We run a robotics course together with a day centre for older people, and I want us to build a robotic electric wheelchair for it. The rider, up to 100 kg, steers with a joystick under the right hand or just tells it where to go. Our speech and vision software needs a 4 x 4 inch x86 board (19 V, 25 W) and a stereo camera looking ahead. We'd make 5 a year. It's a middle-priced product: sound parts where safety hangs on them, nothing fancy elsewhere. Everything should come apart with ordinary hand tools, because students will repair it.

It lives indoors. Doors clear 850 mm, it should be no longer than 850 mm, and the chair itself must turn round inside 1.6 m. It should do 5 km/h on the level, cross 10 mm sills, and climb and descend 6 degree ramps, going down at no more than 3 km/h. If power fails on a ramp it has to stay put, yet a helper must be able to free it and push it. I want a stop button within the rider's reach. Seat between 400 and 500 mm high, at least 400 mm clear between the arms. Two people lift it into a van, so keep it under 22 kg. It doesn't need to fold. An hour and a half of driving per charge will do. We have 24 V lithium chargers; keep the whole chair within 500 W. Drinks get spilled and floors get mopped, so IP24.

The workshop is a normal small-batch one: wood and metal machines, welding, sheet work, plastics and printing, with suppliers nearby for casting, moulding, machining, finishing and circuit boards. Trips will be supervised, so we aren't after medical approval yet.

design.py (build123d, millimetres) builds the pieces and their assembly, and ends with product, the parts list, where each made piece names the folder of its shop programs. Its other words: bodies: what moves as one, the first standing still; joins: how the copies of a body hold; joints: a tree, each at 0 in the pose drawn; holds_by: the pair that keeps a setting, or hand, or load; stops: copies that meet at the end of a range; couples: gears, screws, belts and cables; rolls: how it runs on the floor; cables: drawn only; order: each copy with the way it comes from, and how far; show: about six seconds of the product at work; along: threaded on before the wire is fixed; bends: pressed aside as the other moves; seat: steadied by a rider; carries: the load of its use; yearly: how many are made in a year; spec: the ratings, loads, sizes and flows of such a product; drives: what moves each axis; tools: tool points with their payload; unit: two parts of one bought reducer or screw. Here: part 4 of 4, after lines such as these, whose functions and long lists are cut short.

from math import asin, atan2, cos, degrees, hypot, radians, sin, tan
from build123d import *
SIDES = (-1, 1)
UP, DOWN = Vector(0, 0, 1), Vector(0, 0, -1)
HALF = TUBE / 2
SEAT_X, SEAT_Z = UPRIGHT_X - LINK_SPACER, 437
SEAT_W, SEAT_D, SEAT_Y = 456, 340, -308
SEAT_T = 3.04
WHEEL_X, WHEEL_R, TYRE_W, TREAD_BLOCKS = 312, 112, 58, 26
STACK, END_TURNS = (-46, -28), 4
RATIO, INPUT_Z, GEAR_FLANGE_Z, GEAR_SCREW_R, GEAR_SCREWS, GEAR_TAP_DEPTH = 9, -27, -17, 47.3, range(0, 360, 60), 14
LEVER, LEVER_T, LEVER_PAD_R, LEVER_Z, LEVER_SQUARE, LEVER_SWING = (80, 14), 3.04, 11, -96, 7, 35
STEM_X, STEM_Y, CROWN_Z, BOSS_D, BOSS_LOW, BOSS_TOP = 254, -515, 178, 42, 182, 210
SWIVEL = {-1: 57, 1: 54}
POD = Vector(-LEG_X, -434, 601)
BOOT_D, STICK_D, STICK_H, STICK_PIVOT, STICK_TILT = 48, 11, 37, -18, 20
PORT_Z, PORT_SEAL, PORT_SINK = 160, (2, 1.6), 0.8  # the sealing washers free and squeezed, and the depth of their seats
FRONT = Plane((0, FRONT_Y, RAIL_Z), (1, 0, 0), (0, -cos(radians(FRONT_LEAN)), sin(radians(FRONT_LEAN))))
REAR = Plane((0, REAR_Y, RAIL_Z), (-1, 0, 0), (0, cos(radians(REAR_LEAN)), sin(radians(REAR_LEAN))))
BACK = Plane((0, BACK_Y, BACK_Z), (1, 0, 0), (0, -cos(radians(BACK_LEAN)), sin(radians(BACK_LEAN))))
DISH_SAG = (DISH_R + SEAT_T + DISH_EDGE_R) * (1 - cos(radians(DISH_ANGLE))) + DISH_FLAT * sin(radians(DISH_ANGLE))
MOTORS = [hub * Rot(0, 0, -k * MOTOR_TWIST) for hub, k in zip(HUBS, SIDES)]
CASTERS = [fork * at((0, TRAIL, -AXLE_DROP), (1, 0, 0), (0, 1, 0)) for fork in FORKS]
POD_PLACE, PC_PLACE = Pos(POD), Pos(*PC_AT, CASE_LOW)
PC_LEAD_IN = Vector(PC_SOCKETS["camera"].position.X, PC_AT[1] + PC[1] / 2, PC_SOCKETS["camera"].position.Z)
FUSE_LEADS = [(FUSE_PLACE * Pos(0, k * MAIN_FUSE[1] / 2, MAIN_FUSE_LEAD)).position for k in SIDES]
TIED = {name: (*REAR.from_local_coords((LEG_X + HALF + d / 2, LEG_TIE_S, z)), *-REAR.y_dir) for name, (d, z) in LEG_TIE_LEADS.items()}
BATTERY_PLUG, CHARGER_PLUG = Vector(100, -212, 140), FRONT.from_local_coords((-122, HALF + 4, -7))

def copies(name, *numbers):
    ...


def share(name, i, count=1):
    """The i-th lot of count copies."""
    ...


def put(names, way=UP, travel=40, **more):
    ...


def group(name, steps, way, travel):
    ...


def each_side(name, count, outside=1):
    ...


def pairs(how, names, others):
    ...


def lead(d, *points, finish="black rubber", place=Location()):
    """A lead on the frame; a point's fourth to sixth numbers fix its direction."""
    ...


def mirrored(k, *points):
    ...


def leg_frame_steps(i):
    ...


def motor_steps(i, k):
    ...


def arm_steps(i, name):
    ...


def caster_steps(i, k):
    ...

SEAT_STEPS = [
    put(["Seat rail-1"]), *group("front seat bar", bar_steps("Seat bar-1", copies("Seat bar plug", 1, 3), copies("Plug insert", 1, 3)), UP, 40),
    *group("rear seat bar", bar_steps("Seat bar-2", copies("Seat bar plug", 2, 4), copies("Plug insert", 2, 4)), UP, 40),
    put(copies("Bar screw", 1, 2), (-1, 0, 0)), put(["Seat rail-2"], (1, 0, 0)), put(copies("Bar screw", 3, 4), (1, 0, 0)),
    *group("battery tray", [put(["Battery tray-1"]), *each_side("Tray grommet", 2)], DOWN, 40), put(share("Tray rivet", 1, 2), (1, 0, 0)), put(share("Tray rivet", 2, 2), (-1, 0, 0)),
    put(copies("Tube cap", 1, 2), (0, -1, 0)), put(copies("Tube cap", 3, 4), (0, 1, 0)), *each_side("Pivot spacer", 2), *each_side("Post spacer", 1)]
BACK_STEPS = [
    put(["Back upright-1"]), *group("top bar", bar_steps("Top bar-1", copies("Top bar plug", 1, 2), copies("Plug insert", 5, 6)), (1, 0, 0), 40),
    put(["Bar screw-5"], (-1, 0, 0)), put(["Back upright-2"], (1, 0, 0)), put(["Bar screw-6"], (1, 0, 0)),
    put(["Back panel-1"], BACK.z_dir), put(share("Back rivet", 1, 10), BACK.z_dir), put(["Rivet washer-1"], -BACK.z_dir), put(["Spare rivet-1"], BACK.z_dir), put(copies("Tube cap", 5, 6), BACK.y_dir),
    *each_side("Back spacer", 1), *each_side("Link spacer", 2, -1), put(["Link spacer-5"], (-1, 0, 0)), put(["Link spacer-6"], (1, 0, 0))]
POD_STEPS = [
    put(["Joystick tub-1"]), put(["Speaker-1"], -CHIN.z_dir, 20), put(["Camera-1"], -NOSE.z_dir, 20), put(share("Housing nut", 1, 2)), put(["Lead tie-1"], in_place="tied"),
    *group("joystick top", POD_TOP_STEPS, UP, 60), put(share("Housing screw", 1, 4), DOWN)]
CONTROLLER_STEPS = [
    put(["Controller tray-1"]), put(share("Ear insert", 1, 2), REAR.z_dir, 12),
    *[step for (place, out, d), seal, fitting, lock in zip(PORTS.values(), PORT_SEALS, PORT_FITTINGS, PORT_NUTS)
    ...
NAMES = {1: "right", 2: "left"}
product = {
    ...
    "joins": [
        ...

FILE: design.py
        *pairs("press", share("Tube cap", 1, 10), copies("Seat rail", 1, 2, 1, 2) + copies("Back upright", 1, 2) + copies("Front leg frame", 1, 1) + copies("Stop post", 1, 2)),
        # Spacers and washers are bonded over their holes, on a locating pin, before the parts of the frame meet.
        *pairs("glue", share("Pivot spacer", 1, 4) + share("Post spacer", 1, 2), copies("Seat rail", 1, 1, 2, 2, 1, 2)),
        *pairs("glue", share("Link spacer", 1, 6) + share("Back spacer", 1, 2), copies("Back upright", 1, 1, 2, 2, 1, 2, 1, 2)),
        *pairs("glue", share("Arm washer", 1, 8), 2 * (copies("Front leg frame", 1, 1) + copies("Rear leg frame", 1, 1))),
        *pairs("glue", share("Channel spacer", 1, 2), ["Joystick arm angle-1", "Arm angle-1"]),
        # The knurled inserts are melted into the nylon with a hot tip
        *pairs("press", share("Plug insert", 1, 6), share("Seat bar plug", 1, 4) + share("Top bar plug", 1, 2)), *pairs("press", share("Ear insert", 1, 2), ["Controller tray-1"]),
        *[join for i, side in NAMES.items() for join in (
            *pairs("press", share("Caster insert", i, 5), [f"{side.title()} caster bracket-1"]), *pairs("press", share("Drive insert", i, 4), [f"{side.title()} drive bracket-1"]),
            *pairs("press", share("Swivel outer ring", i, 2), [f"Swivel housing-{i}"]), *pairs("press", share("Caster outer ring", i, 2), [f"Hub sleeve-{i}"]),
            [f"Stem-{i}", f"{side.title()} caster bracket-1", "glue"], *pairs("glue", share("Motor sleeve", i, 4), [f"{side.title()} drive bracket-1"]),
            *pairs("glue", share("Fork spacer", i, 2), [f"Caster fork-{i}"]),
            *[[f"{a}-{i}", f"{b}-{i}", how] for a, b, how in (
                ("Swivel housing", "Caster fork", "glue"), ("Hub sleeve", "Caster hub", "glue"), ("Caster tyre", "Caster hub", "press"),
                ("Stator", "Motor housing", "glue"), ("Rotor", "Rotor shaft", "glue"), ("Brake hub", "Rotor shaft", "glue"),
                ("Motor outer ring", "Motor housing", "press"), ("Motor inner ring", "Rotor shaft", "press"), ("Wheel dowel", "Wheel shell", "press"),
                ("Tyre", "Wheel shell", "press"), ("Cable grommet", "Motor housing", "press"))])],
        ["Wire grommet-1", "Controller tray-1", "press"], ["Notch grommet-1", "Computer case-1", "press"],
        *pairs("glue", ["Keypad film-1", *share("Light pipe", 1, 4)], ["Joystick top-1"]),
        *pairs("press", share("Tray grommet", 1, 4), ["Battery tray-1"]), *pairs("press", share("Standoff", 1, 4), ["Computer plate-1"]),
        *pairs("glue", ["Camera-1", "Speaker-1"], ["Joystick tub-1"]), ["Lead tie-1", "Joystick tub-1", "tie"], ["Leg tie-1", "Rear leg frame-1", "tie"],
        ["Charging plug-1", "Front leg frame-1", "glue"],  # the charging plug is parked on a hook-and-loop pad
        *pairs("tie", ["Battery strap-1"] * 2, ["Battery-1", "Battery tray-1"]), *pairs("tie", ["Fuse tie-1"] * 2, ["Battery fuse-1", "Seat bar-2"]),
        *pairs("tie", share("Short tie", 1, 3) + share("Long tie", 1, 2), ["Seat panel-1"])],
    "joints": [
        *[joint for (i, side), k in zip(NAMES.items(), SIDES) for joint in (
            {"name": f"{side} drive", "type": "hinge", "on": "frame", "moves": f"{side} wheel", "at": [k * WHEEL_X, 0, WHEEL_R], "axis": [1, 0, 0]},
            {"name": f"{side} rotor", "type": "hinge", "on": "frame", "moves": f"{side} rotor", "at": [k * (WHEEL_X + STACK[1]), 0, WHEEL_R], "axis": [1, 0, 0]},
            {"name": f"{side} release", "type": "hinge", "on": "frame", "moves": f"{side} lever", "at": [k * (WHEEL_X + LEVER_Z), 0, WHEEL_R], "axis": [-1, 0, 0], "range": [0, LEVER_SWING],
             "holds_by": [f"Release cam-{i}", f"Brake-{i}"]},
            {"name": f"{side} swivel", "type": "hinge", "on": "frame", "moves": f"{side} fork", "at": [k * STEM_X, STEM_Y, CROWN_Z], "axis": [0, 0, 1]},
            {"name": f"{side} caster", "type": "hinge", "on": f"{side} fork", "moves": f"{side} caster wheel", "at": list(CASTERS[i - 1].position), "axis": list(Plane(CASTERS[i - 1]).z_dir)})],
        # The joystick's own spring centres the stick when the hand lets go; it is not drawn
        {"name": "stick ahead", "type": "hinge", "on": "frame", "moves": "gimbal", "at": list(POD + UP * STICK_PIVOT), "axis": [1, 0, 0], "range": [-STICK_TILT, STICK_TILT], "holds_by": "hand"},
        {"name": "stick aside", "type": "hinge", "on": "gimbal", "moves": "stick", "at": list(POD + UP * STICK_PIVOT), "axis": [0, 1, 0], "range": [-STICK_TILT, STICK_TILT], "holds_by": "hand"}],
    "stops": [{"joint": f"{side} release", "at": angle, "between": [f"Release lever-{i}", f"Brake-{i}"]} for i, side in NAMES.items() for angle in (0, LEVER_SWING)],
    "couples": [{"follows": f"{side} rotor", "drive": f"{side} drive", "ratio": RATIO, "between": [f"Gearbox pinion-{i}", f"Gearbox flange-{i}"], "unit": True} for i, side in NAMES.items()],
    "bends": [["Joystick boot-1", "Joystick stick-1"]],
    # The chair is rated for slopes of 6 degrees: nose down, its rear tyres slide at 8 to 10. Downhill the control board holds it to 3 km/h, and its tilt sensor stops the chair at 7 degrees.
    # Each brake holds 22.5 N m at the wheel, over three times what that slope asks. With both levers pressed down, a helper can push the chair without power.
    "drives": [{"joint": f"{side} drive", "by": [f"Stator-{i}", f"Rotor-{i}"], "rated": 12, "peak": 30, "speed": 850, "brake": True} for i, side in NAMES.items()],
    "rolls": {"along": [0, -1, 0], "wheels": [[f"{side} {joint}", f"{tyre}-{i}"] for joint, tyre in (("drive", "Tyre"), ("caster", "Caster tyre")) for i, side in NAMES.items()]},
    "tools": [{"on": "Seat panel-1", "at": [0, SEAT_Y, SEAT_Z + HALF + SEAT_T - DISH_SAG], "payload_kg": 100}],
    "carries": [{"on": ["Seat panel-1"], "newtons": 1000}],
    "seat": "Seat panel-1",
    "spec": {"grams": 17200, "volts": 24, "watts": 500, "ip": 24},
    # Supply: the battery's 24 V passes a sealed 30 A fuse at the pack. It feeds both drivers through the contactor, 18 A together at most under the controller's 500 W cap, on 4 mm2,
    # and the control board through a 10 A fuse, on 1.5 mm2. Behind its own 5 A fuse and the power switch the board makes 5 V, 1 A for itself, the keypad and the joystick,
    # and passes 24 V to the 19 V, 3 A converter of the computer.
    # The charger's lead, 3 x 1 mm2, reaches the battery through a 5 A fuse and a diode on the board, so its plug is dead until a charger feeds it.
    # The charger ties the third pole to minus, which holds the contactor open.
    # Each motor lead carries three phases and the Hall board's six wires to its driver, which lowers the current when the winding's thermistor passes 100 C.
    # Each brake lead shares the motor's plug and goes to a switch on the board, 0.4 A. A pressed release lever opens that circuit; the board senses it and won't drive.
    # The switches' lead has two cores for the power switch, and two that take the supply of the contactor's coil and both brakes through the stop button.
    # The keypad stops the chair if a joystick signal leaves its range or its twin; so does the control board if the keypad's checked messages fail for 0.1 s.
    # The camera drives the speaker, and has a USB lead to the computer, 5 V, 0.5 A.
    # The serial link is a USB lead (ground and the data pair) from the computer to a bridge on the control board, which runs on the board's own 5 V.
    "cables": [
        *[lead(6, *mirrored(k, (257, -15.1, 75.5), (236, -15.1, 75.5, -1, 0, 0), (213, -28, 79), (204, -58, 97), (208, -79, 128), (195, -76, 154), (168, -72, PORT_Z, -1, 0, 0))) for k in SIDES],
        *[lead(4, *mirrored(k, (217, -10, 92, -1, 0, 0), (203, -20, 92), (196, -50, 100), (200, -74, 128), (189, -74, 153), (168, -72, PORT_Z, -1, 0, 0))) for k in SIDES],
        lead(6, (-270, -500, 612), (-273, -490, 599), (-273.5, -477, 587.5), (-273, -464, 577.5), (-273.5, -448, 576), (-278, -420, 583), (-280.5, -386, 587, 0, 1, 0), (-274, -350, 587, 0, 1, 0), (-274, -337, 587, 0, 1, 0),
             (-281, -295, 566), (-291, -255, 548), (-293, -175, 495), (-290, -112, 435),
             (-287, -100, 392), (-283, -128, 362), (-278, -170, 366), (-273, -183, 402), (-268, -150, 420), TIED["joystick"],
             (-262, -104, 335), (-238, -118, 285), (-170, -150, 222), (-108, -168, 180), (-84, -158, 163), (-80, -131, PORT_Z, 0, 1, 0)),
        lead(4.5, (-277, -457, 581), (-277.5, -443, 572), (-279.5, -415, 572.5), (-280, -386, 575.5, 0, 1, 0), (-278, -363, 575.5), (-274, -346, 575.5, 0, 1, 0), (-274, -337, 575.5, 0, 1, 0),
             (-277, -280, 550), (-281, -205, 492), (-279, -168, 452), (-282, -185, 422), (-280, -222, 402), (-272, -218, 368), (-266, -180, 372), (-264, -142, 396), TIED["switches"],
             (-261, -113, 335), (-235, -130, 292), (-160, -168, 228), (-85, -180, 180), (-58, -160, 163), (-54, -131, PORT_Z, 0, 1, 0)),
        lead(4.5, (-260, -512, 625), (-269, -506, 616), (-279, -494, 601), (-280.5, -478, 587), (-280.5, -463, 577), (-280.5, -434, 577), (-280, -386, 581, 0, 1, 0), (-278, -363, 581), (-274, -346, 581, 0, 1, 0),
             (-274, -337, 581, 0, 1, 0), (-284, -285, 560), (-292, -235, 528), (-284, -180, 480),
             (-279, -110, 412), (-284, -62, 358), (-290, -26, 358), (-286, -30, 395), (-272, -72, 418), (-265, -106, 402), TIED["camera"],
             (-260, -68, 335), (-232, -25, 290), (-170, 20, 215), (-100, 52, 155), (-25, 72, 118), (*PC_LEAD_IN + Vector(0, 8, 0), 0, -1, 0), (*PC_LEAD_IN - Vector(0, 19, 0), 0, -1, 0)),
        lead(7, (185, -112, 440), (194, -98, 447), (*FUSE_LEADS[0], 0, 1, 0)),
        lead(7, (*FUSE_LEADS[1], 0, 1, 0), (199, -21, 426, *DOWN), (208, -35, 380), (224, -68, 335), (226, -105, 280), (185, -165, 195), (130, -232, 125), (106, -238, 116), (*BATTERY_PLUG, 0, 1, 1)),
        lead(7, (*BATTERY_PLUG, 0, 1, 1), (102, -175, 160), (104, -128, PORT_Z, 0, 1, 0), (104, -90, PORT_Z, 0, 1, 0), finish="red rubber"),
        lead(8, (-108, -90, PORT_Z, 0, -1, 0), (-108, -128, PORT_Z, 0, -1, 0), (-125, -168, 160), (-135, -220, 163), (-130, -284, 168), (-124, -345, 175), (*CHARGER_PLUG, *FRONT.z_dir)),
        # In the motors: phases, the Hall board's lead, and the sensors' wires
        *[lead(1.6, (1.7 * n, -38, -55), (1.7 * n, -37, -52.5), (4 * n, -33, -50.5), place=motor) for motor in MOTORS for n in (-1, 0, 1)],
        *[lead(2, (2, -38, -55), (6, -35, -52.5), (11, -25, -53), (7, -14, -53), (-3, -12, -52.5), (-9, -16, -52), place=motor) for motor in MOTORS],
        *[lead(2, (-16, -9, -52), (-15, -2, -52), (-20, 5, -51.5), (-29, 9, -50.5), place=motor) for motor in MOTORS],
        # In the joystick housing: stick to keypad, power switch to stop button, speaker to camera
        lead(3, (16, -65, 11), (12, -53.5, 0), (4, -36, -13), (4, -16.5, -22), place=POD_PLACE),
        lead(2.5, (-23, -26, -20), (-14, -24, -28), (14, -24, -28), (25, -26, -20), place=POD_PLACE),
        *[lead(1.2, (x, -58, 1), (x, -70, 13), (x, -84, 26), place=POD_PLACE, finish=f"{colour} rubber") for x, colour in ((2, "red"), (5, "black"))],
        # In the controller every lead to a driver lies in a loop, so that the lid can be laid on its back beside the tray. Gland, contactor, drivers and their return
        lead(3.5, (104, -90, PORT_Z), (92, -81, 164), (66, -78, 164), (52, -68, 164), finish="red rubber"),
        lead(3.5, (52, -62, 150), (76, -64, 150), (98, -60, 150), (106, -45, 150), (97, -31, 150), (80, -29, 152), (68, -39, 161), finish="red rubber"),
        lead(3.5, (36, -45, 166), (22, -37, 169), (-35, -45, 170), (-60, -56, 160), (-85, -58, 150), (-101, -46, 150), (-92, -30, 150), (-77, -30, 153), (-68, -39, 161), finish="red rubber"),
        lead(3.5, (104, -90, PORT_Z), (110, -74, 151), (118, -52, 148), (111, -27, 148), (90, -23, 150), (76, -39, 161)),
        lead(3.5, (104, -90, PORT_Z), (92, -86, 168), (50, -80, 173), (10, -66, 173), (-40, -62, 171), (-64, -68, 156), (-92, -66, 150), (-112, -48, 148), (-106, -26, 148), (-88, -24, 151), (-76, -39, 161)),
        # Motors, the drivers' signals, and brakes
        *[lead(5, *mirrored(k, (125, -72, PORT_Z), (106, -69, 157), (82, -66, 156), (66, -54, 155), (66, -36, 154), (82, -28, 153), (98, -39, 161))) for k in SIDES],
        lead(2.5, (-55, -44, 159), (-66, -52, 156), (-88, -53, 154), (-108, -46, 156), (-112, -30, 162), (-98, -23, 165), (-84, -35, 165)),
        lead(2.5, (21, -43, 159), (32, -34, 162), (55, -36, 158), (82, -50, 154), (108, -46, 156), (112, -30, 162), (98, -23, 165), (84, -35, 165)),
        lead(2.5, (-125, -72, PORT_Z), (-105, -76, 153), (-70, -74, 152), (-52, -60, 163), (-44, -32, 165), (-33, -26, 159)),
        lead(2.5, (125, -72, PORT_Z), (119, -54, 154), (113, -30, 154), (95, -22, 157), (60, -23, 154), (28, -30, 161), (15, -28, 164), (5, -26, 159)),
        # The control board's supply and its return, and the leads of coil, keypad, stop button, power switch and charger
        lead(2.5, (104, -90, PORT_Z), (98, -83, 158), (87, -78, 155), finish="red rubber"),
        lead(2.5, (57, -80, 156), (42, -82, 163), (21, -81, 169), (9, -81, 163), finish="red rubber"),
        lead(2.5, (104, -90, PORT_Z), (88, -88, 161), (58, -88, 163), (36, -86, 165), (22, -83, 166), (13, -81, 163)),
        lead(2, (-14, -26, 159), (-8, -32, 165), (15, -48, 167), (30, -56, 167)),
        lead(2.5, (-80, -88, PORT_Z), (-72, -79, 162), (-47, -77, 165), (-34, -81, 159)),
        lead(2.5, (-54, -88, PORT_Z), (-47, -82, 165), (-24, -81, 167), (-12, -81, 159)),
        lead(2.5, (-54, -88, PORT_Z), (-46, -79, 167), (-14, -78, 170), (-1, -81, 166)),
        lead(4.5, (-108, -90, PORT_Z), (-95, -81, 166), (-68, -82, 171), (-20, -86, 173), (8, -75, 171), (20, -58, 163)),
        # Down to the computer: supply through the converter, and the serial link, each long enough for the plate to come off
        lead(3, (-22, -81, 160), (-12, -88, 167), (10, -88, 166), (33, -84, 158), (43.5, -80, 147, *DOWN), (43.5, -80, 139, *DOWN), (52, -88, 128), (76, -110, 126), (106, -108, 118), (103, -75, 110, 0, 1, 0)),
        lead(3, (-55, -66, 159), (-40, -70, 165), (10, -72, 166), (32, -77, 157), (38.5, -80, 147, *DOWN), (38.5, -80, 139, *DOWN), (28, -86, 129), (-6, -86, 128), (-10, -30, 128), (2, 6, 128), (20, 26, 121), (31, 14, 113, 0, -1, 0)),
        lead(3, (103, -15, 110, 0, 1, 0), (98, 10, 111), (76, 26, 113), (59, 14, 113, 0, -1, 0))],
    "order": [
        *leg_frame_steps(1), put(copies("Tube cap", 7, 8), FRONT.y_dir), *group("seat", SEAT_STEPS, UP, 200), *group("rear legs", leg_frame_steps(2), DOWN, 450),
        *each_side("Pivot pin", 2), *each_side("Pivot washer", 2, -1), *each_side("Pivot screw", 2, -1), put(["Seat panel-1"]), put(share("Seat rivet", 1, 10)),
        put(copies("Arm washer", 2, 4, 5, 7), (-1, 0, 0)), put(copies("Arm washer", 1, 3, 6, 8), (1, 0, 0)), *arm_steps(1, "Joystick arm"), *arm_steps(2, "Arm"),
        *group("back", BACK_STEPS, (0, 1, 0), 200), *each_side("Back pivot rivet", 1), put(share("Back link", 1, 2), path=[[0, 3, 20], [0, 90, 0]]), *each_side("Link rivet", 1),
        put(share("Stop post", 1, 2), (0, 1, 0), 90), *each_side("Post rivet", 1), put(["Lap belt-1"], (0, -1, 0)),
        put(["Belt bolt-1"], (-1, 0, 0), 70), put(["Belt bolt-2"], (1, 0, 0), 70), *each_side("Belt nut", 1, -1), put(copies("Tube cap", 9, 10), BACK.y_dir),
        *[step for i, k in zip(NAMES, SIDES) for step in (*group(f"{NAMES[i]} drive", motor_steps(i, k), (k, 0, 0), 140), put(share("Drive bracket screw", i, 4), REAR.z_dir), *caster_steps(i, k))],
        *group("controller", CONTROLLER_STEPS, -REAR.z_dir, 100), put(share("Ear screw", 1, 2), REAR.z_dir),
        *group("joystick housing", POD_STEPS, (0, -1, 0), 80), put(share("Housing bolt", 1, 2), (1, 0, 0), 45),
        put(["Battery-1"], path=[[0, 7.7, 0], [0, 0, 17.8], [0, 9.4, 9.2], [0, 80, 0]]), put(["Battery strap-1"], in_place="wound"),
        *[put([plug], (k, 0, 0), 12) for plug, k in zip(share("Motor plug", 1, 2), SIDES)], put(["Joystick plug-1", "Switch plug-1"], (0, -1, 0), 12), put(["Leg tie-1"], in_place="tied"),
        put(["Battery fuse-1"], (0, 1, 0)), put(["Fuse tie-1"], in_place="tied"), put(["XT60 plug-1"], DOWN, 110), put(["Charging plug-1"], FRONT.y_dir - FRONT.z_dir, 20),
        put(share("Short tie", 1, 3) + share("Long tie", 1, 2), in_place="threaded")],
    "show": [
        {"move": {"stick ahead": STICK_TILT, "right swivel": SWIVEL[-1], "left swivel": SWIVEL[1], "roll": 80}, "seconds": 1},
        {"move": {"roll": 600}, "seconds": 1.6},
        {"move": {"stick ahead": 0, "stick aside": STICK_TILT}, "seconds": 0.6},
        {"move": {"stick ahead": -STICK_TILT, "stick aside": 0, "right swivel": SWIVEL[-1] + 180, "left swivel": SWIVEL[1] - 180, "roll": 500}, "seconds": 1},
        {"move": {"roll": 150}, "seconds": 1.2},
        {"move": {"stick ahead": 0, "right release": LEVER_SWING, "left release": LEVER_SWING}, "seconds": 0.5},
        {"move": {"roll": 0}, "seconds": 0.8}]}
